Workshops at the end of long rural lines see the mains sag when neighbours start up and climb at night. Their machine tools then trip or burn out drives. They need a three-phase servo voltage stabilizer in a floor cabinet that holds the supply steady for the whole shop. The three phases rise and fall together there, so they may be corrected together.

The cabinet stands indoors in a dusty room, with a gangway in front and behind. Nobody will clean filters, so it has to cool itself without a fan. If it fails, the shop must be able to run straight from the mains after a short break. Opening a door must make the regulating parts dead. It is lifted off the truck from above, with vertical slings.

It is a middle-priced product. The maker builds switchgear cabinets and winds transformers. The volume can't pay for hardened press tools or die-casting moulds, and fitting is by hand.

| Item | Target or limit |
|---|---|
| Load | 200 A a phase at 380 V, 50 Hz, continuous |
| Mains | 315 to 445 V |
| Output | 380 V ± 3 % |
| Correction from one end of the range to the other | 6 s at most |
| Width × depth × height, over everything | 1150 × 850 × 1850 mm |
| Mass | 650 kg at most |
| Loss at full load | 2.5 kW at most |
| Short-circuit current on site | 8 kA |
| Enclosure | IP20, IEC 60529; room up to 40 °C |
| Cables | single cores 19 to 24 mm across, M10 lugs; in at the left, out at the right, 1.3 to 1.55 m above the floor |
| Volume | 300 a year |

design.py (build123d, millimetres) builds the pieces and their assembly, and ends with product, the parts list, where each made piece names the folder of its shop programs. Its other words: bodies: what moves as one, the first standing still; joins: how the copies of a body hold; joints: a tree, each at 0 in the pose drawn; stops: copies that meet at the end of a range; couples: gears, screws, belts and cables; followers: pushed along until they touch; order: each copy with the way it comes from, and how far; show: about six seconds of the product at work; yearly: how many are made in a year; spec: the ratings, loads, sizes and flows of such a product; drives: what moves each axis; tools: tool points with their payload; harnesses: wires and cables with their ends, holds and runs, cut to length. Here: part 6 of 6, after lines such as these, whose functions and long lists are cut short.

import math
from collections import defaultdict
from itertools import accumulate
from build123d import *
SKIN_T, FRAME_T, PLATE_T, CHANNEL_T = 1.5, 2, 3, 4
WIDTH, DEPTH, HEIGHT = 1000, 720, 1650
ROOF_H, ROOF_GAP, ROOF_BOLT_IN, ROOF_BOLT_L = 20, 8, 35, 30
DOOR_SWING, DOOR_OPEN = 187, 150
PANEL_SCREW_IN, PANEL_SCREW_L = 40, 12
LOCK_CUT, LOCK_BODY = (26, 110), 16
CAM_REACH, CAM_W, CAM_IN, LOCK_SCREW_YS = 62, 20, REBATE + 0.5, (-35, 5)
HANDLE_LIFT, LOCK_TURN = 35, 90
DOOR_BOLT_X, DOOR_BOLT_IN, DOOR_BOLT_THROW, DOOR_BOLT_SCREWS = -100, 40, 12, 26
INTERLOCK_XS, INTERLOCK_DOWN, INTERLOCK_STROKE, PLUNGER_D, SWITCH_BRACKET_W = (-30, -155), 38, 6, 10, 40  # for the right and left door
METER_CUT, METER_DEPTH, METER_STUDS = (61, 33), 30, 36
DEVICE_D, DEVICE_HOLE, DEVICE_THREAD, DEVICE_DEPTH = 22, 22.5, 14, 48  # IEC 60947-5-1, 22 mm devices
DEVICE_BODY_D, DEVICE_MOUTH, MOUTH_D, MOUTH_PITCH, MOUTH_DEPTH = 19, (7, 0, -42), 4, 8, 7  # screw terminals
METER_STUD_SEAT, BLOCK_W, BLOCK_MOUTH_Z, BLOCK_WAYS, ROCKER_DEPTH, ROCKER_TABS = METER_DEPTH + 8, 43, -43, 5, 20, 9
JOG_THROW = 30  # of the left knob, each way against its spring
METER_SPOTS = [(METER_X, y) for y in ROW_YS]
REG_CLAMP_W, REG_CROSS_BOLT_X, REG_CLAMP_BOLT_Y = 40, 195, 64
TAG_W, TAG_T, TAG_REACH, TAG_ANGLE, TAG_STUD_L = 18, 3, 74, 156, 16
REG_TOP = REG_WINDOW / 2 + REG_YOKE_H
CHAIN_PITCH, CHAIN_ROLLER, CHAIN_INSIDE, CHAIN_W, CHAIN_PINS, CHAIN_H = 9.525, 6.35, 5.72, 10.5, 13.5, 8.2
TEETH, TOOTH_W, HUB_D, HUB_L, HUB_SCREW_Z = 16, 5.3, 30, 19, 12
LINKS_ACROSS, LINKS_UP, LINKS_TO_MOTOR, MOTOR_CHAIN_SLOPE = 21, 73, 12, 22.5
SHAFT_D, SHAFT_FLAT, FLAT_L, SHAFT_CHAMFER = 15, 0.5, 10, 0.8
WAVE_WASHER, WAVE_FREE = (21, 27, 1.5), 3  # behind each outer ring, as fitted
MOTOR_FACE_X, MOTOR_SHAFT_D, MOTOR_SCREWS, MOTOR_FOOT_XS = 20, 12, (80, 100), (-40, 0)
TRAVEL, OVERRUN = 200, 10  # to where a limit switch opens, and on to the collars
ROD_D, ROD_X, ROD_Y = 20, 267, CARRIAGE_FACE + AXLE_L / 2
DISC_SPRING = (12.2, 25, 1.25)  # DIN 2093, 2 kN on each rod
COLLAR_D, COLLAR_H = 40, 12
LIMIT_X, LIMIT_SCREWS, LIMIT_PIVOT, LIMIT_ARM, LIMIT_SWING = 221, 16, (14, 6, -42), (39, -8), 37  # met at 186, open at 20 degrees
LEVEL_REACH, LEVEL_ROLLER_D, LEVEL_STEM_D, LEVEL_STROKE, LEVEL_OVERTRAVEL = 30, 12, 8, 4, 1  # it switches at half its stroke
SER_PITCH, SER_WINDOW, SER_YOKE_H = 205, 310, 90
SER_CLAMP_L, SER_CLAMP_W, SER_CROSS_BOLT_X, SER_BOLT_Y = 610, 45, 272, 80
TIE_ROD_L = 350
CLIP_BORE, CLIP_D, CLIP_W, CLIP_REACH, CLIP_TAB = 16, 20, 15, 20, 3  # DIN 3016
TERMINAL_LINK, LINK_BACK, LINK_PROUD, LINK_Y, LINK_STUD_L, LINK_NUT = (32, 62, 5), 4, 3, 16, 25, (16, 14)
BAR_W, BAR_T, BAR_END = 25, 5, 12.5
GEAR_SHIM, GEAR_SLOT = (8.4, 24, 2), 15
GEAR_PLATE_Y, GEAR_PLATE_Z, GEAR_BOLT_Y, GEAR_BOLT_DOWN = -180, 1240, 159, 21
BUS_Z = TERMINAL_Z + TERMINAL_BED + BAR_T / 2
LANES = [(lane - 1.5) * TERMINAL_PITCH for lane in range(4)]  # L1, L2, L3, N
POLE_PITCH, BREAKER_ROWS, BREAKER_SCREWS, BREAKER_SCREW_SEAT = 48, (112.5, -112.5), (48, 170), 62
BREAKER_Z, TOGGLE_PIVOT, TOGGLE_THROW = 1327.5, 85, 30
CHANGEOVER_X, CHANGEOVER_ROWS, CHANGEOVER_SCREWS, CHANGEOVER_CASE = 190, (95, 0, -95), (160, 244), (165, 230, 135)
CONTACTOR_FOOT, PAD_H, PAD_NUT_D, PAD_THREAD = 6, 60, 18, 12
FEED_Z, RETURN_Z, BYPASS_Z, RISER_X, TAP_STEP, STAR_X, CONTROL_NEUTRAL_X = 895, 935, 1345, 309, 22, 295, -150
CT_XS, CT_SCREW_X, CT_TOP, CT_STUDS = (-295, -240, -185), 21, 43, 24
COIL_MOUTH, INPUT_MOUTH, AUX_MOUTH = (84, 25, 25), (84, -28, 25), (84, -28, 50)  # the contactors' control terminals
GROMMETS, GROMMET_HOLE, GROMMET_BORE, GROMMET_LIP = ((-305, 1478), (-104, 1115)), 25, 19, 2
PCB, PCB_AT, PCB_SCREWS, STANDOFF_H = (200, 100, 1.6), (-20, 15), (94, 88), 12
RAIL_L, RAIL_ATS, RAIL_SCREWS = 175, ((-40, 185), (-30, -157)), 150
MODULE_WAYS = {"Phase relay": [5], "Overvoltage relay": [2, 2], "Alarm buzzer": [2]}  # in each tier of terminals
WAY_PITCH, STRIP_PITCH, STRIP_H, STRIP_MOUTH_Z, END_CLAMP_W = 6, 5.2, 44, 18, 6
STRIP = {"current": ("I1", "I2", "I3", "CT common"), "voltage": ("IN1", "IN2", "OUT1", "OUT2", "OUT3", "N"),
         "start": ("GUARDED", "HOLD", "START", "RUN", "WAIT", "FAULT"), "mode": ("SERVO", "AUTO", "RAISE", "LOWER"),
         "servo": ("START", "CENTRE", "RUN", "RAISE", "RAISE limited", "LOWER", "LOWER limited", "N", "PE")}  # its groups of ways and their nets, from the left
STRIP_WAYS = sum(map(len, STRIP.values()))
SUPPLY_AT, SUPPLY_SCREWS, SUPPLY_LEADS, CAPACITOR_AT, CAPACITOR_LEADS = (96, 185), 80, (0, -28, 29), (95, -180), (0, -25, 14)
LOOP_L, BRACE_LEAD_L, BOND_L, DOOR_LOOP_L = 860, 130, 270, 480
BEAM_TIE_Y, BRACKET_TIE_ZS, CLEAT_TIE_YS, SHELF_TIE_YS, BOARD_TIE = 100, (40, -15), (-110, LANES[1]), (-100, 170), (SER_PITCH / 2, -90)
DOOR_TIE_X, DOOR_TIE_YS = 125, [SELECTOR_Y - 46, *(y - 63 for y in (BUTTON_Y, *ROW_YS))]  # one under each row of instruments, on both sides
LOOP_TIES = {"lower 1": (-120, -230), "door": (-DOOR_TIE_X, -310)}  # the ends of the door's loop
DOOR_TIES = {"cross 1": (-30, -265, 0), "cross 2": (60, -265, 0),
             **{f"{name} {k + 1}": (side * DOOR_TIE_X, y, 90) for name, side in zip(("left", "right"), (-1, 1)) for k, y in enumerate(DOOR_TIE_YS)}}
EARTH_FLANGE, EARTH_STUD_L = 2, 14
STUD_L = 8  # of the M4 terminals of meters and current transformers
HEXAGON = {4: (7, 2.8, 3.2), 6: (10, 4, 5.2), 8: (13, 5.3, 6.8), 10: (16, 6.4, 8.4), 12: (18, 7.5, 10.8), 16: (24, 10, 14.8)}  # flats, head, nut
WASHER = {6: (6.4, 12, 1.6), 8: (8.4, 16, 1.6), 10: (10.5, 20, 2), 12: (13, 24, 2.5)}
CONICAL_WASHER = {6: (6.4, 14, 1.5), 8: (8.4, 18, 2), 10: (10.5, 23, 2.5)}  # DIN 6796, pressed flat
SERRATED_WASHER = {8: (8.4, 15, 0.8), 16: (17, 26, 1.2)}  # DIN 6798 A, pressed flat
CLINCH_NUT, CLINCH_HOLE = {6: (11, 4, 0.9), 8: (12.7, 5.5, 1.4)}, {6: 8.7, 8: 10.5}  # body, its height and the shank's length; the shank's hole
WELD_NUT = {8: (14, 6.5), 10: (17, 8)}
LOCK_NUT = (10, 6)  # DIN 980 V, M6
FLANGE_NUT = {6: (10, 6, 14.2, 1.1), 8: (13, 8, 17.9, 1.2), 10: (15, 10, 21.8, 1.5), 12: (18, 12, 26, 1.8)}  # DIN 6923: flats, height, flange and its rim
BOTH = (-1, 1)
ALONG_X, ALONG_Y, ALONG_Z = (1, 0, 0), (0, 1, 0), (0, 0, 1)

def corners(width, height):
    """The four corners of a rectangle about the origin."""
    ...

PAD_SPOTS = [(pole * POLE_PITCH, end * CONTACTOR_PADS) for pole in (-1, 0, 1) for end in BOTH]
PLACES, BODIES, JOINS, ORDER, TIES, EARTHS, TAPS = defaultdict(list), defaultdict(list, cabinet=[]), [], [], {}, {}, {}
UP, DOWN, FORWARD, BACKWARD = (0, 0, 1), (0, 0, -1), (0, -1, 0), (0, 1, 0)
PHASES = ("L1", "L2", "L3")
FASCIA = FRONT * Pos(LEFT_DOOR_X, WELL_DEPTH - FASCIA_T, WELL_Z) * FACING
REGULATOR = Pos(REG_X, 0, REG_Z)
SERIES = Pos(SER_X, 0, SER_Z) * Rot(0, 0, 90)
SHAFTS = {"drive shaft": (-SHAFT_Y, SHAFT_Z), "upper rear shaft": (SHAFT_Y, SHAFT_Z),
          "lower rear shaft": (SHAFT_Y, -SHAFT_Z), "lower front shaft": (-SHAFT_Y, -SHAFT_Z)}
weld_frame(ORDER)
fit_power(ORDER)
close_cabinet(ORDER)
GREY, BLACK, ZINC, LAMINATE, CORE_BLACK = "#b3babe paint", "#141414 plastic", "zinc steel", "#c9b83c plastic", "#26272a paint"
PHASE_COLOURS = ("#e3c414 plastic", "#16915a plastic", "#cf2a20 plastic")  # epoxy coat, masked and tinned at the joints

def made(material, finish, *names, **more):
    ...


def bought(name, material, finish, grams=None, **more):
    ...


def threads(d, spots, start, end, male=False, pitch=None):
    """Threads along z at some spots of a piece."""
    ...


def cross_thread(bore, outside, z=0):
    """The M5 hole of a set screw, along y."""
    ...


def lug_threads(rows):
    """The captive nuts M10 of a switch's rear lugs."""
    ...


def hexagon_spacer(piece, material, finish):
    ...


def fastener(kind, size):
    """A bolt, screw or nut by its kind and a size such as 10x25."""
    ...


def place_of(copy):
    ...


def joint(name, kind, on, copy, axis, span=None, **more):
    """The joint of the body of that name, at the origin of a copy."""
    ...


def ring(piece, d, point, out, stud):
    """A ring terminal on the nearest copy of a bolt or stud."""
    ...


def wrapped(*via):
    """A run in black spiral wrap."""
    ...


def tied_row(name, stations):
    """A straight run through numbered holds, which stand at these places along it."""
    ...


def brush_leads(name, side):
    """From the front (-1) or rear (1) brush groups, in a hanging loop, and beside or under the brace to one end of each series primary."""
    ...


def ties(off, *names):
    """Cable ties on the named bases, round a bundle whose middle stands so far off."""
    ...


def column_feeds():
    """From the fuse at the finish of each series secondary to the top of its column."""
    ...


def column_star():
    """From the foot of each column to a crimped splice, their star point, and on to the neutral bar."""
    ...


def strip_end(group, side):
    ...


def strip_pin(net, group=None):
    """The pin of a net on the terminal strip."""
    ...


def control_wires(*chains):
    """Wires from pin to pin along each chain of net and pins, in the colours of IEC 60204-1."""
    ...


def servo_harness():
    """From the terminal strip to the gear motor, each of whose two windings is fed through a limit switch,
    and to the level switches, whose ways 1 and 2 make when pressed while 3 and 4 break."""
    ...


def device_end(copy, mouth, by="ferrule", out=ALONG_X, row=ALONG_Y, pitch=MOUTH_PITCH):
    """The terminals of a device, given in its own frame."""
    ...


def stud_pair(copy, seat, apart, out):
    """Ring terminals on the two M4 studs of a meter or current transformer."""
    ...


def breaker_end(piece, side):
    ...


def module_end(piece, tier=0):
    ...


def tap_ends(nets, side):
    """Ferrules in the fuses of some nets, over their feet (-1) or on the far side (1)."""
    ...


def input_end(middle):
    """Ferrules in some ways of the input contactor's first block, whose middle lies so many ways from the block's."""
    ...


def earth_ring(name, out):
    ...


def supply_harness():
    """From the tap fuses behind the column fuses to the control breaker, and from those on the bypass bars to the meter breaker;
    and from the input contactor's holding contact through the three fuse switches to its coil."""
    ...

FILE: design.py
def control_harness():
    """Joins the devices of the control plate and, through the lower grommet, those behind the switchgear plate."""
    hole_x, hole_z = GROMMETS[1]
    ends = {**{group: strip_end(group, 1) for group in STRIP}, "control": breaker_end("Control breaker", -1), "meter": breaker_end("Meter breaker", -1),
            **{piece.split()[0].lower(): module_end(piece) for piece in MODULE_WAYS}, "trip": module_end("Overvoltage relay", 1),
            **{ref: {"board": "Control board-1", "ref": ref, "out": DOWN} for ref in ("J1", "J2", "J3")},
            "transformer": device_end("Control transformer-1", SUPPLY_LEADS, "lead", FORWARD, ALONG_X, 4),
            "capacitor": device_end("Motor capacitor-1", CAPACITOR_LEADS, "lead", FORWARD, ALONG_X),
            "right door": device_end("Interlock switch-1", DEVICE_MOUTH), "left door": device_end("Interlock switch-2", DEVICE_MOUTH),
            "coil": device_end("Contactor-1", COIL_MOUTH), "input": input_end(1), "aux": device_end("Input contactor-1", AUX_MOUTH),
            **tap_ends(("OUT1", "OUT2", "OUT3"), -1), "plate": earth_ring("control plate", ALONG_X),
            **{f"CT{k}": stud_pair(f"Current transformer-{k}", CT_TOP, (0, CT_STUDS, 0), ALONG_X) for k in (1, 2, 3)},
            "neutral": ring("Bolt M8x20", 8, (CONTROL_NEUTRAL_X, LANES[3], BUS_Z - BAR_T / 2), FORWARD, DOWN), "earth": earth_ring("controls", ALONG_X)}
    branches = {"upper 1": {"control": 95, "meter": 65}, "upper 2": {"phase": 100, "overvoltage": 75, "trip": 80, "alarm": 65}, "riser": {"transformer": 148},
                "middle 1": {"J1": 85, "current": 92, "voltage": 70, "plate": 85}, "middle 2": {"J2": 60, "start": 90, "mode": 78},
                "middle 3": {"J3": 75, "servo": 105, "capacitor": 95}, "back 1": {"earth": 59, "input": 140, "aux": 150}, "cleat 2": {"neutral": 100},
                "output 1": {"OUT2": 60, "OUT3": 100}, "output 2": {"OUT1": 90}}
    runs = [wrapped("upper 1", 87, "upper 2", 118, (-130, -210, 1275), "riser", 142, (-120, -212, 1135), "middle 3", 51, "middle 2", 62, "middle 1"),
            wrapped("middle 3", 95, (hole_x - 25, -211, hole_z - 3), (hole_x - 3, -195, hole_z), "behind", 90, (hole_x - 25, -150, hole_z), "back 1", 105,
                    "back 2", 135, "back 3", 138, "back 4"),
            wrapped("right door", 150, (-75, -275, 1495), (-90, -210, 1508), "over breaker", 255, (-85, -200, 1390), (-120, -212, 1305), "upper 2"),
            wrapped("left door", 150, (-110, -275, 1495), (-96, -210, 1508), "over breaker"),
            wrapped("behind", 115, (hole_x, -145, 1150), "coil 1", 110, "coil 2", 75, "output 2", 90, "output 1"),
            ["coil 2", 105, (82, -160, 1160), (80, -152, 1133), "coil"],
            wrapped("back 3", 120, (-150, -150, 1372), *tied_row("cleat", CLEAT_TIE_YS)),
            *(wrapped("back 4", length, (x + 35, y - 30, 1480), f"CT{k + 1}") for k, (x, y, length) in enumerate(zip(CT_XS, LANES, (175, 195, 255)))),
            *([end, length, tie] for tie, lengths in branches.items() for end, length in lengths.items())]
    wires = control_wires(
        *((net, f"control.{k + 1}", f"phase.{k + 1}") for k, net in enumerate(("U", "V", "W"))),
        *((net, f"meter.{k + 1}", strip_pin(net)) for k, net in enumerate(("IN1", "IN2"))),
        *((f"OUT{k}", f"OUT{k}.1", strip_pin(f"OUT{k}")) for k in (1, 2, 3)),
        ("IN1", "meter.1", "right door.1"), ("RIGHT SHUT", "right door.2", "left door.1"), ("BOTH SHUT", "left door.2", "trip.1"),
        ("GUARDED", "trip.2", strip_pin("GUARDED")), ("HOLD", strip_pin("HOLD"), "input.2"), ("RUN", strip_pin("RUN"), strip_pin("RUN", "servo"), "input.1"),
        ("START", strip_pin("START"), strip_pin("START", "servo"), "aux.3"), ("CENTRE", "aux.4", strip_pin("CENTRE")),
        ("U", "control.1", "J3.3", "transformer.1"), ("U", "phase.1", "overvoltage.1", "aux.1"), ("SERVO", "aux.2", strip_pin("SERVO")),
        ("N", "transformer.2", "alarm.2", "overvoltage.2", strip_pin("N"), "neutral.1", strip_pin("N", "servo"), "input.3", "coil.2"),
        *((net, f"transformer.{k + 3}", f"J1.{k + 1}") for k, net in enumerate(("AC1", "AC2", "SENSE1", "SENSE2"))),
        ("RAISE", strip_pin("RAISE"), "J2.1", strip_pin("RAISE", "servo")), ("AUTO", strip_pin("AUTO"), "J2.2"),
        ("LOWER", strip_pin("LOWER"), "J2.3", strip_pin("LOWER", "servo")),
        ("RAISE limited", "capacitor.1", strip_pin("RAISE limited")), ("LOWER limited", "capacitor.2", strip_pin("LOWER limited")),
        ("WAIT", "J3.1", strip_pin("WAIT")), ("READY", "J3.2", "phase.4"), ("OUTPUT COIL", "phase.5", "coil.1"),
        ("FAULT", "alarm.1", "J3.4", strip_pin("FAULT")),
        *((f"I{k}", f"CT{k}.1", strip_pin(f"I{k}")) for k in (1, 2, 3)), ("CT common", "CT1.2", "CT2.2", "CT3.2", strip_pin("CT common")),
        ("PE", "earth.1", strip_pin("PE")))
    holds = {**ties(10, "upper 1", "over breaker", "coil 1", "coil 2", "output 1", "output 2", "back 2", "back 3", "back 4", "cleat 1", "cleat 2"),
             **ties(13, "upper 2", "riser", "middle 1", "back 1"), **ties(15, "middle 2", "middle 3"),
             "behind": {"at": (hole_x, GEAR_PLATE_Y + 16, hole_z), "along": BACKWARD}}
    return {"name": "Control harness", "after": "Cleat cap-1", "ends": ends, "runs": runs, "holds": holds,
            "wires": [*wires, ["PE", "earth.1", "plate.1", "2.5 mm2 green-yellow"], ["CT common>PE", strip_pin("CT common"), "plate.1", "1.5 mm2 green-yellow"]]}


def door_harness():
    """From the terminal strip, in a loop round the hinge line, up both sides of the instruments. The door is wired on the bench."""
    meters, lamps = ("output V", "input V", "A3", "A2", "A1"), ("run lamp", "fault lamp", "output lamp", "wait lamp", "mains lamp")
    hung = {"after": "Hinge pin-4"}
    ends = {**{group: {**strip_end(group, -1), **hung} for group in ("current", "voltage", "start", "mode")},
            **{name: stud_pair(f"Meter case-{k + 1}", -METER_STUD_SEAT, (METER_STUDS, 0, 0), DOWN) for k, name in enumerate(meters)},
            **{name: device_end(f"Lamp body-{k + 1}", DEVICE_MOUTH) for k, name in enumerate(lamps)},
            "on": device_end("Button body-1", DEVICE_MOUTH), "off": device_end("Button body-2", DEVICE_MOUTH),
            "jog": device_end("Selector block-1", (BLOCK_W / 2, 0, BLOCK_MOUTH_Z)),
            "phases": device_end("Selector block-2", (BLOCK_W / 2, 0, BLOCK_MOUTH_Z)),
            "rocker": device_end("Rocker case-1", (0, 0, -ROCKER_DEPTH), "spade 6.3", DOWN, pitch=ROCKER_TABS)}
    round_strap = {name: [(FASCIA * Pos(x + dx, y - dy, -dz)).position for dx, dy, dz in ((-12, 30, 50), (-48, 32, 42))] for name, (x, y) in zip(meters, METER_SPOTS)}
    lefts, rights = ([f"{side} {k + 1}" for k in range(len(DOOR_TIE_YS))] for side in ("left", "right"))
    branches = {"lower 1": {"current": 65, "voltage": 82}, "lower 2": {"start": 70, "mode": 90}, "cross 2": {"rocker": 148},
                "left 1": {"jog": 90}, "left 2": {"on": 135}, **{tie: {meter: 145} for tie, meter in zip(lefts[2:], meters)},
                "right 1": {"phases": 90}, "right 2": {"off": 135}, **{tie: {lamp: 120} for tie, lamp in zip(rights[2:], lamps)}}
    runs = [wrapped("lower 2", 51, "lower 1", DOOR_LOOP_L, (-400, -230, 930), (-395, -285, 780), "door", 95, *tied_row("left", DOOR_TIE_YS)),
            wrapped("door", 120, "cross 1", 90, "cross 2", 93, *tied_row("right", DOOR_TIE_YS)),
            *([end, length, *round_strap.get(end, ()), tie] for tie, lengths in branches.items() for end, length in lengths.items())]
    wires = control_wires(
        *((f"I{k}", strip_pin(f"I{k}"), f"A{k}.1") for k in (1, 2, 3)), ("CT common", strip_pin("CT common"), "A3.2", "A2.2", "A1.2"),
        ("IN1", "input V.1", strip_pin("IN1"), "mains lamp.1"), ("IN2", strip_pin("IN2"), "input V.2"),
        *((f"OUT{k}", strip_pin(f"OUT{k}"), f"phases.{k}") for k in (1, 2, 3)), ("OUT1", "phases.1", "output lamp.1"),
        *((f"METER{k}", f"phases.{k + 3}", f"output V.{k}") for k in (1, 2)),
        ("GUARDED", strip_pin("GUARDED"), "off.1"), ("HOLD", "off.2", "on.1", strip_pin("HOLD")), ("START", "on.2", strip_pin("START")),
        ("SERVO", strip_pin("SERVO"), "rocker.2"), ("AUTO", "rocker.1", strip_pin("AUTO")), ("HAND", "rocker.3", "jog.2"),
        ("RAISE", "jog.1", strip_pin("RAISE")), ("LOWER", "jog.3", strip_pin("LOWER")),
        *((net, strip_pin(net), f"{net.lower()} lamp.1") for net in ("RUN", "WAIT", "FAULT")), ("N", strip_pin("N"), *(f"{lamp}.2" for lamp in lamps)))
    holds = {**ties(15, *LOOP_TIES), **ties(12, "lower 2", *DOOR_TIES)}
    for name in ("lower 1", "lower 2"):
        holds[name].update(hung)
    return {"name": "Door harness", "after": TIES[rights[-1]], "ends": ends, "runs": runs, "holds": holds, "wires": wires}


def frame_bonds():
    """From a stud under the shelf that the earth bar is bolted to, to the switchgear plate; and from a lower clamp of each core to a bearer."""
    clamp = REGULATOR * Pos(ROD_X, -REG_CLAMP_BOLT_Y, CHANNEL_T - REG_TOP)
    rod = SERIES * Pos(SER_PITCH / 2, SER_BOLT_Y, -SER_WINDOW / 2 - CHANNEL_T)
    bonds = {"plate": (earth_ring("shelf", FORWARD), UP, [220, (-420, -75, 1345), (-375, -120, 1320)]),
             "regulator": (ring("Sems bolt M8x20", 8, clamp.position, ALONG_X, UP), BACKWARD, [190, (195, -95, 125)]),
             "series": (ring("Tie rod", 10, rod.position, (-1, 0, 0), DOWN), FORWARD, [170, (175, 110, 125)])}
    return [{"name": f"{name.capitalize()} bond", "after": "Cleat cap-1", "ends": {"bolt": bolt, "stud": earth_ring(name, out)},
             "runs": [["bolt", *way, "stud"]], "wires": [["PE", "bolt.1", "stud.1", "16 mm2 green-yellow flex"]]} for name, (bolt, out, way) in bonds.items()]


def door_bond(name, side):
    """From a post's earth stud, in a loop round the hinge line, to its door's."""
    tie = f"{name} door bond"
    return {"name": tie.capitalize(), "ends": {"post": earth_ring(f"{name} post", DOWN), "door": earth_ring(f"{name} door", DOWN)}, "holds": ties(9, tie),
            "runs": [["post", BOND_L, (side * 408, -330, 590), tie, 61, "door"]], "wires": [["PE", "post.1", "door.1", "4 mm2 green-yellow flex"]]}


MIDDLE = [(0, 0)]
NECK = threads(DEVICE_D, MIDDLE, 0, -DEVICE_THREAD, True, 1.5)
PAD_NUTS = threads(10, PAD_SPOTS, PAD_H, PAD_H - PAD_THREAD)
STANDARDS = {"Bolt": "ISO4017", "Screw": "ISO7045", "Set screw": "ISO4026", "Nut": "ISO4032"}
WASHER_BOLTS = {"Sems bolt": ("ISO 10644 hexagon bolt M{} 8.8 with captive plain washer", WASHER),
                "Pad bolt": ("DIN 6900-5 hexagon bolt M{} 8.8 with captive conical spring washer", CONICAL_WASHER)}
WASHER_NUTS = {"Flange nut": ("DIN 6923 serrated flange nut M{}", {d: sizes[1] for d, sizes in FLANGE_NUT.items()}),
               "Combi nut": ("hexagon nut M{} with captive conical spring washer", {d: HEXAGON[d][2] + sizes[2] for d, sizes in CONICAL_WASHER.items()})}
FLUSH_LOCK = "flush swing-handle cam lock 32 x 118 with key"
SPRING_BOLT = "bevelled spring slam bolt 6.5 x 12 throw, with hold-back notch"
METER = "moving-iron panel meter 66 x 38, 300/5 A or 500 V AC"
LAMP = "22 mm LED pilot lamp 110 to 277 V AC 1 W"
BUTTON = "22 mm push button, spring return, 380 V 5 A"
SELECTOR = "22 mm rotary selector switch head with detents, plate 46 x 46"
JOG = "22 mm rotary switch head, spring return to the middle from both sides, plate 46 x 46"
INTERLOCK_SWITCH = "22 mm door interlock switch, sprung plunger, 1 NO 400 V 6 A"
ROCKER = "snap-in changeover rocker switch 277 V 15 A"
GEARMOTOR = "reversible permanent-magnet synchronous AC gear motor 220 V 15 W, 30 rpm, 4 N m, with thermal protector"
LIMIT = "limit switch with adjustable roller lever, 1 NO + 1 NC, 380 V 0.3 A"
POSITION_SWITCH = "EN 50047 limit switch with roller plunger, snap action, 1 NO + 1 NC, 400 V 3 A"
FUSE = "bolted-tag fuse 80 A gG 500 V, size 00, with striker and microswitch 1 NC 277 V 3 A"
BARRIER_BLOCK = "moulded barrier terminal block, 4 ways 600 V 400 A, studs M10, with steel end brackets"
MCCB = "moulded-case circuit breaker 3-pole 315 A 500 V 25 kA, rear connected"
CHANGEOVER = "shrouded load-break changeover switch 3-pole 400 A 690 V AC-22, with arc chutes, rear connected"
DEGREES_A_MM = 360 / (TEETH * CHAIN_PITCH)
CHAIN_PULL = 145
STROKE = [-TRAVEL - OVERRUN, TRAVEL + OVERRUN]
UNLOCKED = {"lock handle": HANDLE_LIFT, "lock": LOCK_TURN}
RIGHT_OPEN = {**UNLOCKED, "right door": DOOR_OPEN}
UNBOLTED = {"lower door bolt": DOOR_BOLT_THROW, "upper door bolt": DOOR_BOLT_THROW}

product = {
    "name": "Three-phase servo voltage stabilizer, 150 kVA",
    "yearly": 300,
    "pieces": {
        **made("steel DC01", GREY, "Floor", "Corner post", "Face sill", "Face head", "Jamb", "Side sill", "Head rail", "Mid rail", "Shelf", "Roof",
               "Lower side panel", "Upper side panel", "Rear panel", "Left door", "Right door", "Door stiffener", "Instrument well", "Switch bracket"),
        **made("mild steel S235", GREY, "Bearer", "Post cap", "Lifting boss", "Post foot", "Panel lug", "Panel peg", "Bolt pad"),
        **made("steel DC01", "#d4d6d5 paint", "Switchgear plate", "Control plate"),
        **made("steel DC01", ZINC, "Meter strap", "Lock strap", "Lock cam", "Lead bracket", "Level cam", "Level bracket"),
        **made("steel DC01", "#121214 paint", "Terminal box"),
        **made("steel DC01", "#f0b400 paint", "Chain guard"),
        **made("PC V0", "#3b372c plastic", "Instrument plate"),
        **made("mild steel S235", ZINC, "Regulator clamp", "Series clamp", "Beam", "Motor bracket", "Carriage plate", "Chain clamp"),
        **made("free-cutting steel 11SMnPb30", ZINC, "Bearing housing"),
        **made("steel C45", "chrome", "Guide rod", "Cross shaft"),
        **made("electrical steel M400-50A", CORE_BLACK, "Regulator limb", "Regulator yoke"),
        **made("grain-oriented electrical steel", CORE_BLACK, "Series limb", "Series middle limb", "Series yoke"),
        **made("copper winding", "copper", "Column coil", "Primary winding"),
        **made("copper winding", "#d9a520 plastic", "Secondary winding"),
        **made("filament-wound GRP", "#e6dfc0 plastic", "Column former", "Column ring", "Series former"),
        **made("pultruded GRP", "#e6dfc0 plastic", "Duct stick", "Press block"),
        **made("G10 laminate", LAMINATE, "Regulator end plate", "Series end plate", "Terminal board", "Fuse board", "Brush bar", "Bar cleat", "Cleat cap",
               "Bar brace", "Brace cap", "Cable bridge"),
        **made("rubber EPDM", "black rubber", "Column pad"),
        **made("PA6 cast", "#eeeadc plastic", "Guide roller"),
        **made("brass C260", "brass", "Brush bracket"),
        **made("brass CC754S", "brass", "Brush box"),
        **made("brass C360", "brass", "Contact sleeve", "Board sleeve M6", "Board sleeve M10", "Fuse spacer"),
        **made("graphite", "#2b2b2d plastic", "Carbon"),
        **made("stainless steel 304", "stainless steel", "Carbon spring"),
        **made("copper ETP", "silver", "Column tag", "Start lead", "Finish lead"),
        **made("copper ETP", "#8a3b22 plastic", "Primary lead"),
        **made("copper ETP", "tin", "Link bar", "Earth bar"),
        **{name: piece for phase, colour in zip(PHASES, PHASE_COLOURS) for name, piece in
           made("copper ETP", colour, *(f"{kind} bar {phase}" for kind in ("Input", "Tap", "Bypass", "Feed", "Return", "Output"))).items()},
        **made("copper ETP", "#2a62b8 plastic", "Neutral bar"),
        **made("PC V0", BLACK, "Fuse guard"),
        **made("FR4", "#1c7a45 plastic", "Control board"),
        **{name: fastener(kind, size) for name in PLACES for kind, _, size in [name.rpartition(" M")] if kind in (*STANDARDS, *WASHER_BOLTS, *WASHER_NUTS)},
        **{f"Weld nut M{d}": bought(f"DIN 929 weld nut M{d}", "steel", GREY, threads=threads(d, MIDDLE, 0, WELD_NUT[d][1])) for d in WELD_NUT},
        "Lock nut M6": bought("DIN 980 V all-metal lock nut M6", "steel", ZINC, threads=threads(6, MIDDLE, 0, LOCK_NUT[1])),
        "Clinch nut M6": {"bought": "CLINCH M6"},
        "Clinch nut M8": bought("self-clinching nut M8 with knurled collar", "steel", ZINC, threads=threads(8, MIDDLE, CLINCH_NUT[8][1], -CLINCH_NUT[8][2])),
        "Clinch stud": {"bought": f"STUD M6x{TAG_STUD_L}"},
        "Panel screw": bought(f"DIN 6900-4 cross-recessed pan head screw M8x{PANEL_SCREW_L} with captive serrated washer", "steel", ZINC,
                              threads=threads(8, MIDDLE, 0, SERRATED_WASHER[8][2] - PANEL_SCREW_L, True)),
        "Roof bolt": bought(f"ISO 4017 hexagon bolt M16x{ROOF_BOLT_L} 8.8", "steel", ZINC, threads=threads(16, MIDDLE, 0, -ROOF_BOLT_L, True, 2)),
        "Serrated washer M16": bought("DIN 6798 A serrated lock washer for M16", "steel", ZINC),
        "Wave washer": bought(f"wave spring washer {WAVE_WASHER[0]} x {WAVE_WASHER[1]} x 0.3 for bearing 6001, {WAVE_FREE} high when free", "spring steel", "blackened steel", 0.6),
        "Disc spring": bought("DIN 2093 disc spring {1} x {0} x {2}, 1.95 high when free".format(*DISC_SPRING), "spring steel", "blackened steel"),
        "Plate shim": bought("ISO 7093 large washer {} x {} x {}".format(*GEAR_SHIM), "steel", ZINC),
        "Tie rod": {"bought": f"ROD M10x{TIE_ROD_L}"},
        "Standoff": {"bought": f"STANDOFF M3x{STANDOFF_H}"},
        "Bearing inner ring": {"bought": "BEARING 6001"},
        "Bearing outer ring": {"bought": "BEARING 6001"},
        "Earth stud": bought("flanged earthing weld stud M6x12", "steel", "copper", threads=threads(6, MIDDLE, EARTH_FLANGE, EARTH_STUD_L, True)),
        "Hinge leaf": bought("weld-on flag hinge leaf 12 x 25", "steel", GREY),
        "Hinge pin": bought("knurled hinge pin 6 x 50", "steel", GREY),
        "Edge trim": bought("clip-on edge trim, U profile for 1.5 sheet", "rubber EPDM", "black rubber"),
        "Lock case": bought(FLUSH_LOCK, "zinc", "#141414 paint", 150, threads=threads(5, [(0, y) for y in LOCK_SCREW_YS], -LOCK_BODY, 10 - LOCK_BODY)),
        "Lock cylinder": bought(FLUSH_LOCK, "zinc", "chrome"),
        "Lock spindle": bought(FLUSH_LOCK, "zinc", "#141414 paint", threads=threads(6, MIDDLE, -CAM_IN - PLATE_T, 12 - CAM_IN - PLATE_T)),
        "Lock handle": bought(FLUSH_LOCK, "zinc", "#141414 paint"),
        "Door bolt case": bought(SPRING_BOLT, "steel", ZINC, 45),
        "Door bolt": bought(SPRING_BOLT, "steel", ZINC),
        "Meter case": bought(METER, "ABS V0", BLACK, 90, threads=threads(4, MIDDLE, -METER_DEPTH, 10 - METER_DEPTH)
                             + threads(4, [(side * METER_STUDS / 2, 0) for side in BOTH], -METER_STUD_SEAT, -METER_STUD_SEAT - STUD_L, True)),
        "Meter dial": bought(METER, "aluminium 5052-H32", "#eef0f5 paint"),
        "Meter glass": bought(METER, "acrylic", "clear"),
        "Meter cover": bought("terminal cover IP20 for a panel meter 66 x 38", "PC V0", BLACK),
        "Lamp body": bought(LAMP, "PC V0", BLACK, threads=NECK),
        "Green lens": bought(LAMP, "PC", "#58b050 plastic"),
        "Amber lens": bought(LAMP, "PC", "#f57a0c plastic"),
        "Red lens": bought(LAMP, "PC", "#e01810 plastic"),
        "Button body": bought(BUTTON, "PA6-GF30 V0", BLACK, threads=NECK),
        "Start button": bought(BUTTON, "PC", "#58b050 plastic"),
        "Stop button": bought(BUTTON, "PC", "#e01810 plastic"),
        "Selector plate": bought(SELECTOR, "PC V0", "#bdb5a4 plastic", threads=NECK),
        "Selector knob": bought(SELECTOR, "PA6", BLACK),
        "Jog plate": bought(JOG, "PC V0", "#bdb5a4 plastic", threads=NECK),
        "Jog knob": bought(JOG, "PA6", BLACK),
        "Selector block": bought("clip-on cam switch block 380 V 20 A", "PA6-GF30 V0", "#2b4f9e plastic", 90),
        "Ring nut": bought("ring nut M22x1.5", "PA6", BLACK, threads=threads(DEVICE_D, MIDDLE, 0, 6, pitch=1.5)),
        "Rocker case": bought(ROCKER, "PA6 V0", BLACK),
        "Rocker": bought(ROCKER, "PC", "#ec4a3c plastic"),
        "Gearmotor": bought(GEARMOTOR, "aluminium A380", "#2563b0 paint", 2600, threads=threads(6, corners(*MOTOR_SCREWS), 0, -15)),
        "Motor shaft": bought(GEARMOTOR, "steel", "steel"),
        "Sprocket": bought("sprocket 06B-1, 16 teeth, bore 15", "steel", "blackened steel", threads=cross_thread(SHAFT_D, HUB_D, -HUB_SCREW_Z)),
        "Motor sprocket": bought("sprocket 06B-1, 16 teeth, bore 12", "steel", "blackened steel", threads=cross_thread(MOTOR_SHAFT_D, HUB_D, -HUB_SCREW_Z)),
        "Lift chain": bought(f"roller chain 06B-1, pitch {CHAIN_PITCH} mm, {2 * (LINKS_ACROSS + LINKS_UP) + TEETH} links", "steel", "blackened steel", 800),
        "Motor chain": bought(f"roller chain 06B-1, pitch {CHAIN_PITCH} mm, {2 * LINKS_TO_MOTOR + TEETH} links", "steel", "blackened steel", 155),
        "Roller axle": bought("ISO 7379 shoulder screw 8 x 25, M6", "steel", "blackened steel", threads=threads(6, MIDDLE, 0, -11, True)),
        "Shunt": bought("brush pigtail of fine-stranded copper rope 4 mm2, DIN 46438, with a pressed eye for M4", "copper ETP", "copper"),
        "Stop collar": bought("shaft collar 20 x 40 x 12", "steel", ZINC, threads=cross_thread(ROD_D, COLLAR_D)),
        "Limit switch": bought(LIMIT, "PBT-GF30 V0", "#d8d4c6 plastic", 60),
        "Limit lever": bought(LIMIT, "steel", ZINC),
        "Level switch": bought(POSITION_SWITCH, "PBT-GF30 V0", "#d8d4c6 plastic", 65),
        "Level plunger": bought(POSITION_SWITCH, "acetal (POM)", BLACK),
        "Terminal block": bought(BARRIER_BLOCK, "BMC", "#242220 plastic", 1500),
        "Terminal link": bought(BARRIER_BLOCK, "copper ETP", "tin", threads=threads(10, [(0, -LINK_Y)], 0, LINK_STUD_L, True)
                                + threads(10, [(0, LINK_Y)], 0, -LINK_NUT[1])),
        "Terminal bracket": bought(BARRIER_BLOCK, "steel", ZINC),
        "Terminal cover": bought("clear clip-on cover IP20 for a barrier terminal block, 4 ways 400 A", "PC V0", "clear"),
        "Breaker": bought(MCCB, "BMC", "#d9d9d2 plastic", 5700, threads=lug_threads(BREAKER_ROWS)),
        "Breaker toggle": bought(MCCB, "PA6-GF30 V0", BLACK),
        "Changeover": bought(CHANGEOVER, "BMC", "#dfe7ea plastic", 6000, threads=lug_threads(CHANGEOVER_ROWS)),
        "Changeover blade": bought(CHANGEOVER, "copper ETP", "copper"),
        "Changeover handle": bought(CHANGEOVER, "bakelite", BLACK),
        "Input contactor": bought("contactor 3-pole 400 A 690 V with 2 NO + 1 NC, coil 160 to 277 V 10 W", "BMC", "#4a4d50 plastic", 6500, threads=PAD_NUTS),
        "Contactor": bought("contactor 3-pole 400 A 690 V, coil 160 to 277 V 10 W", "BMC", "#4a4d50 plastic", 6500, threads=PAD_NUTS),
        "Current transformer": bought("bar current transformer 300/5 A", "PC V0", BLACK, 300, threads=threads(5, [(CT_SCREW_X, 0)], 14, 6)
                                      + threads(4, [(0, side * CT_STUDS / 2) for side in BOTH], CT_TOP, CT_TOP + STUD_L, True)),
        "Column fuse": bought(FUSE, "steatite", "#efece2 plastic", 150),
        "Fuse tag": bought(FUSE, "copper ETP", "#c8cacc paint"),
        "Fuse switch": bought(FUSE, "PBT-GF30 V0", BLACK),
        "Tap fuse": bought("screw-on fused voltage tap for a busbar, with fuse link 10 x 38, 6 A gG 500 V 100 kA", "PA6 V0", "#8d9094 plastic", 40),
        "Document pocket": bought("self-adhesive document pocket A4", "PS", "#e8e8e4 plastic"),
        "Control spacer": hexagon_spacer("Control spacer", "steel", ZINC),
        "Guard spacer": hexagon_spacer("Guard spacer", "steel", ZINC),
        "Guard post": hexagon_spacer("Guard post", "PA6-GF30 V0", BLACK),
        "End clamp": bought(f"snap-on end clamp for DIN rail, {END_CLAMP_W} wide", "PA6 V0", "#5a5d61 plastic"),
        "DIN rail": bought(f"DIN rail 35 x 7.5, slotted, {RAIL_L} long", "steel", ZINC),
        "Control breaker": bought("miniature circuit breaker 3-pole 2 A 400 V 10 kA", "PA6 V0", "#ecece8 plastic", 315),
        "Meter breaker": bought("miniature circuit breaker 2-pole 2 A 480 V 10 kA", "PA6 V0", "#ecece8 plastic", 210),
        "Phase relay": bought("three-phase voltage relay 3 x 380 V: sequence, loss, asymmetry, over and under voltage, 1 NO 5 A", "PA6 V0", "#c9ccc8 plastic", 110),
        "Overvoltage relay": bought("modular overvoltage relay 160 to 400 V AC, set to 250 V and 4 s, 1 NC 5 A", "PA6 V0", "#c9ccc8 plastic", 70),
        "Alarm buzzer": bought("modular buzzer 230 V AC 4 W", "PA6 V0", "#c9ccc8 plastic", 70),
        "Terminal strip": bought(f"rail terminal strip, {STRIP_WAYS} ways 2.5 mm2, 500 V 24 A", "PA6 V0", "#8d9094 plastic", 200),
        "Grommet": bought(f"grommet {GROMMET_BORE} for a hole of {GROMMET_HOLE}", "rubber EPDM", "black rubber"),
        "Interlock switch": bought(INTERLOCK_SWITCH, "PA6-GF30 V0", BLACK, threads=NECK),
        "Interlock plunger": bought(INTERLOCK_SWITCH, "acetal (POM)", "#eeeadc plastic"),
        "Control transformer": bought("control transformer EI 66, 220 V to 15 V + 10 V, 20 VA, with thermal fuse", "electrical steel M400-50A", ZINC, 750),
        "Cable clip": bought(f"rubber-lined cable clip {CLIP_BORE} x {CLIP_W}, DIN 3016", "steel", "black rubber", 9),
        "Tie base": bought("self-adhesive cable tie base 25 x 25", "PA6", "#eeeadc plastic"),
        "Tie saddle": bought("screw-on cable tie saddle 22 x 16, heat-stabilised to 125 C", "PA6-GF30", BLACK),
        "Motor capacitor": bought("motor capacitor 1.2 uF 450 V AC", "PBT-GF30 V0", BLACK, 25),
    },
    "bodies": BODIES,
    "joins": JOINS,

    "joints": [
        joint("front brushes", "slide", "cabinet", "Brush bar-1", UP, STROKE),
        joint("rear brushes", "slide", "cabinet", "Brush bar-2", UP, STROKE),
        *(joint(name, "hinge", "cabinet", f"Cross shaft-{k + 1}", ALONG_X) for k, name in enumerate(SHAFTS)),
        joint("motor shaft", "hinge", "cabinet", "Motor shaft-1", ALONG_X),
        *(joint(f"roller {k + 1}", "hinge", "front brushes" if k < 4 else "rear brushes", f"Guide roller-{k + 1}", ALONG_Y) for k in range(8)),
        joint("raise limit", "hinge", "cabinet", "Limit lever-1", (-1, 0, 0), [0, LIMIT_SWING]),
        joint("lower limit", "hinge", "cabinet", "Limit lever-2", ALONG_X, [0, LIMIT_SWING]),
        joint("low level", "slide", "cabinet", "Level plunger-1", FORWARD, [-LEVEL_OVERTRAVEL, LEVEL_STROKE]),
        joint("high level", "slide", "cabinet", "Level plunger-2", FORWARD, [-LEVEL_OVERTRAVEL - LEVEL_STROKE, 0]),
        joint("right door", "hinge", "cabinet", "Hinge pin-3", UP, [0, DOOR_SWING], after=UNLOCKED, holds_by="hand"),
        joint("lock", "hinge", "right door", "Lock spindle-1", FORWARD, [0, LOCK_TURN], after={"lock handle": HANDLE_LIFT}, holds_by=["Lock case-1", "Lock spindle-1"]),
        joint("lock handle", "hinge", "lock", "Lock handle-1", (-1, 0, 0), [0, HANDLE_LIFT], holds_by=["Lock spindle-1", "Lock handle-1"]),
        joint("left door", "hinge", "cabinet", "Hinge pin-1", DOWN, [0, DOOR_SWING], after={**RIGHT_OPEN, **UNBOLTED}, holds_by="hand"),
        joint("lower door bolt", "slide", "left door", "Door bolt-1", UP, [0, DOOR_BOLT_THROW], holds_by=["Door bolt case-1", "Door bolt-1"]),
        joint("upper door bolt", "slide", "left door", "Door bolt-2", DOWN, [0, DOOR_BOLT_THROW], holds_by=["Door bolt case-2", "Door bolt-2"]),
        joint("right interlock", "slide", "cabinet", "Interlock plunger-1", FORWARD, [0, INTERLOCK_STROKE]),
        joint("left interlock", "slide", "cabinet", "Interlock plunger-2", FORWARD, [0, INTERLOCK_STROKE]),
        joint("start button", "slide", "left door", "Start button-1", BACKWARD, [0, 3]),
        joint("stop button", "slide", "left door", "Stop button-1", BACKWARD, [0, 3]),
        joint("jog switch", "hinge", "left door", "Jog knob-1", BACKWARD, [-JOG_THROW, JOG_THROW]),
        joint("voltmeter selector", "hinge", "left door", "Selector knob-1", FORWARD, [0, 120], holds_by=["Selector plate-1", "Selector knob-1"]),
        joint("rocker", "hinge", "left door", "Rocker-1", (-1, 0, 0), [0, 20], holds_by=["Rocker case-1", "Rocker-1"]),
        joint("breaker toggle", "hinge", "cabinet", "Breaker toggle-1", ALONG_X, [0, TOGGLE_THROW], holds_by=["Breaker-1", "Breaker toggle-1"]),
        joint("changeover", "hinge", "cabinet", "Changeover handle-1", (-1, 0, 0), [0, 180], after=RIGHT_OPEN, holds_by=["Changeover-1", "Changeover blade-2"]),
    ],
    "stops": [
        {"joint": "front brushes", "at": STROKE[0], "between": ["Carriage plate-1", "Stop collar-1"]},
        {"joint": "front brushes", "at": STROKE[1], "between": ["Carriage plate-1", "Stop collar-5"]},
        {"joint": "left door", "at": 0, "between": ["Left door-1", "Face sill-1"]},
        {"joint": "right door", "at": 0, "between": ["Right door-1", "Face sill-1"]},
    ],
    "couples": [
        {"follows": "drive shaft", "drive": "front brushes", "ratio": -DEGREES_A_MM, "between": ["Sprocket-3", "Chain clamp-1"], "belt": "Lift chain-2"},
        {"follows": "motor shaft", "drive": "drive shaft", "ratio": 1, "between": ["Motor sprocket-1", "Sprocket-1"], "belt": "Motor chain-1"},
        *({"follows": name, "drive": "drive shaft", "ratio": 1, "between": [f"Sprocket-{2 * k + loop + 1}", f"Sprocket-{loop + 1}"], "belt": f"Lift chain-{loop}"}
          for k, name in enumerate(SHAFTS) if k for loop in (1, 2)),
        {"follows": "rear brushes", "drive": "upper rear shaft", "ratio": 1 / DEGREES_A_MM, "between": ["Chain clamp-4", "Sprocket-5"], "belt": "Lift chain-2"},
        *({"follows": f"roller {k + 1}", "drive": "front brushes" if k < 4 else "rear brushes", "friction": True,
           "between": [f"Guide roller-{k + 1}", f"Guide rod-{k // 2 + 1}"]} for k in range(8)),
    ],
    "followers": [
        {"joint": "raise limit", "between": ["Limit lever-1", "Brush bar-1"], "toward": -1},
        {"joint": "lower limit", "between": ["Limit lever-2", "Brush bar-2"], "toward": -1},
        {"joint": "low level", "between": ["Level plunger-1", "Level cam-1"], "toward": 1},
        {"joint": "high level", "between": ["Level plunger-2", "Level cam-1"], "toward": 1},
        {"joint": "right interlock", "between": ["Interlock plunger-1", "Right door-1"], "toward": 1},
        {"joint": "left interlock", "between": ["Interlock plunger-2", "Left door-1"], "toward": 1},
    ],
    # 4 N m on a pitch radius of 24.4, less a tenth for the chains; 30 rpm x 152.4 mm a turn
    "drives": [{"joint": "front brushes", "by": ["Gearmotor-1", "Motor shaft-1"], "rated": CHAIN_PULL, "peak": 200, "speed": 76, "brake": False}],
    "tools": [{"on": f"Brush bar-{k}", "at": place_of(f"Brush bar-{k}").position, "payload_kg": 0.5} for k in (1, 2)],  # the hanging brush leads
    # Mains, 304 to 456 V, 285 A, all by bars: input block, current transformers, breaker, input contactor, series secondaries,
    # output contactor, changeover, output block.
    # Bypass, 228 A: from the breaker's load side by the bypass bars to the changeover's upper row. With the breaker off, the changeover is dead.
    # Columns, 220 V, 58 A: from the finish leads through gG fuses of 80 A to the upper tags; the lower tags in star to the neutral bar; 16 mm2.
    # Series primaries, 0 to 200 V, 63 A: from the front and rear brush groups by the brush leads.
    # Every control wire leaves its bar through a fuse of 6 A that is screwed on the bar.
    # Start circuit, 176 to 263 V, 15 W: from a bypass bar through the meter breaker, both door interlocks, the overvoltage relay and the stop button.
    # While the start button is held, the level switches first run the brushes level, in 2.5 s at most, and only then pull in the input contactor,
    # through the switches of the three column fuses. It holds itself, and changes the gear motor over from the start button to the controls.
    # An open door, a blown column fuse or 4 s over 250 V drops it until the next start: columns, brushes, windings and gear motor are then dead.
    # Controls, 220 V, 1 A: from behind the column fuses through the control breaker to the phase and overvoltage relays, the control transformer
    # and the board's contacts. Any phase out of its limits opens the output contactor.
    # Gear motor, 15 W: the rocker chooses the board's raise and lower relays or the jog switch, which springs back to off;
    # from there through a limit switch, with the capacitor across its windings.
    # Output contactor's coil, 10 W: from the board's ready relay through the phase relay. Buzzer and fault lamp: from its fault relay.
    # Ammeters, 5 A: from the current transformers. Input voltmeter, 380 V, and mains lamp: from the meter breaker.
    # Output voltmeter, by its selector, and output lamp: from the output bars, so that they show the load's terminals on bypass too.
    # Earth: the bar runs from box to box and is bolted to the welded frame in both; bonds go to the switchgear and control plates, both cores and both doors.
    "harnesses": [brush_leads("Front", -1), brush_leads("Rear", 1), column_feeds(), column_star(), servo_harness(), supply_harness(),
                  control_harness(), door_harness(), *frame_bonds(), door_bond("left", -1), door_bond("right", 1)],
    "order": ORDER,
    "show": [
        {"move": {"lock handle": HANDLE_LIFT, "voltmeter selector": 60}, "seconds": 0.3},
        {"move": {"lock": LOCK_TURN}, "seconds": 0.3},
        {"move": {"right door": DOOR_OPEN}, "seconds": 0.7},
        {"move": {**UNBOLTED, "start button": 3}, "seconds": 0.2},
        {"move": {"left door": DOOR_OPEN, "start button": 0}, "seconds": 0.7},
        {"move": {"front brushes": -TRAVEL / 4}, "seconds": 0.7},
        {"move": {"front brushes": TRAVEL}, "seconds": 3.3},
    ],
    "spec": {
        "size": [WIDTH, DEPTH, HEIGHT],
        "grams": 550000,
        "volts": 380, "amps": 228, "hz": 50, "ka": 10, "bil_kv": 6, "watts_lost": 2000, "cooling": "AN", "ip": 20,
        # 18 carbons at 5.5 N with a friction of up to 0.33, and the weight of the brush leads
        "work": [{"drive": "front brushes", "by": "motor", "out": "rear brushes", "travel": 2 * TRAVEL, "newtons": 45, "rated": CHAIN_PULL}],
        "mates": [["Terminal link-1", "stud M10"], ["Terminal link-5", "stud M10"], ["Earth bar-1", "bar end 25"],
                  ["DIN rail-1", "DIN rail"], ["Control breaker-1", "DIN foot"], ["Instrument plate-1", "22 mm hole"], ["Lamp body-1", "22 mm device"]],
    },
}
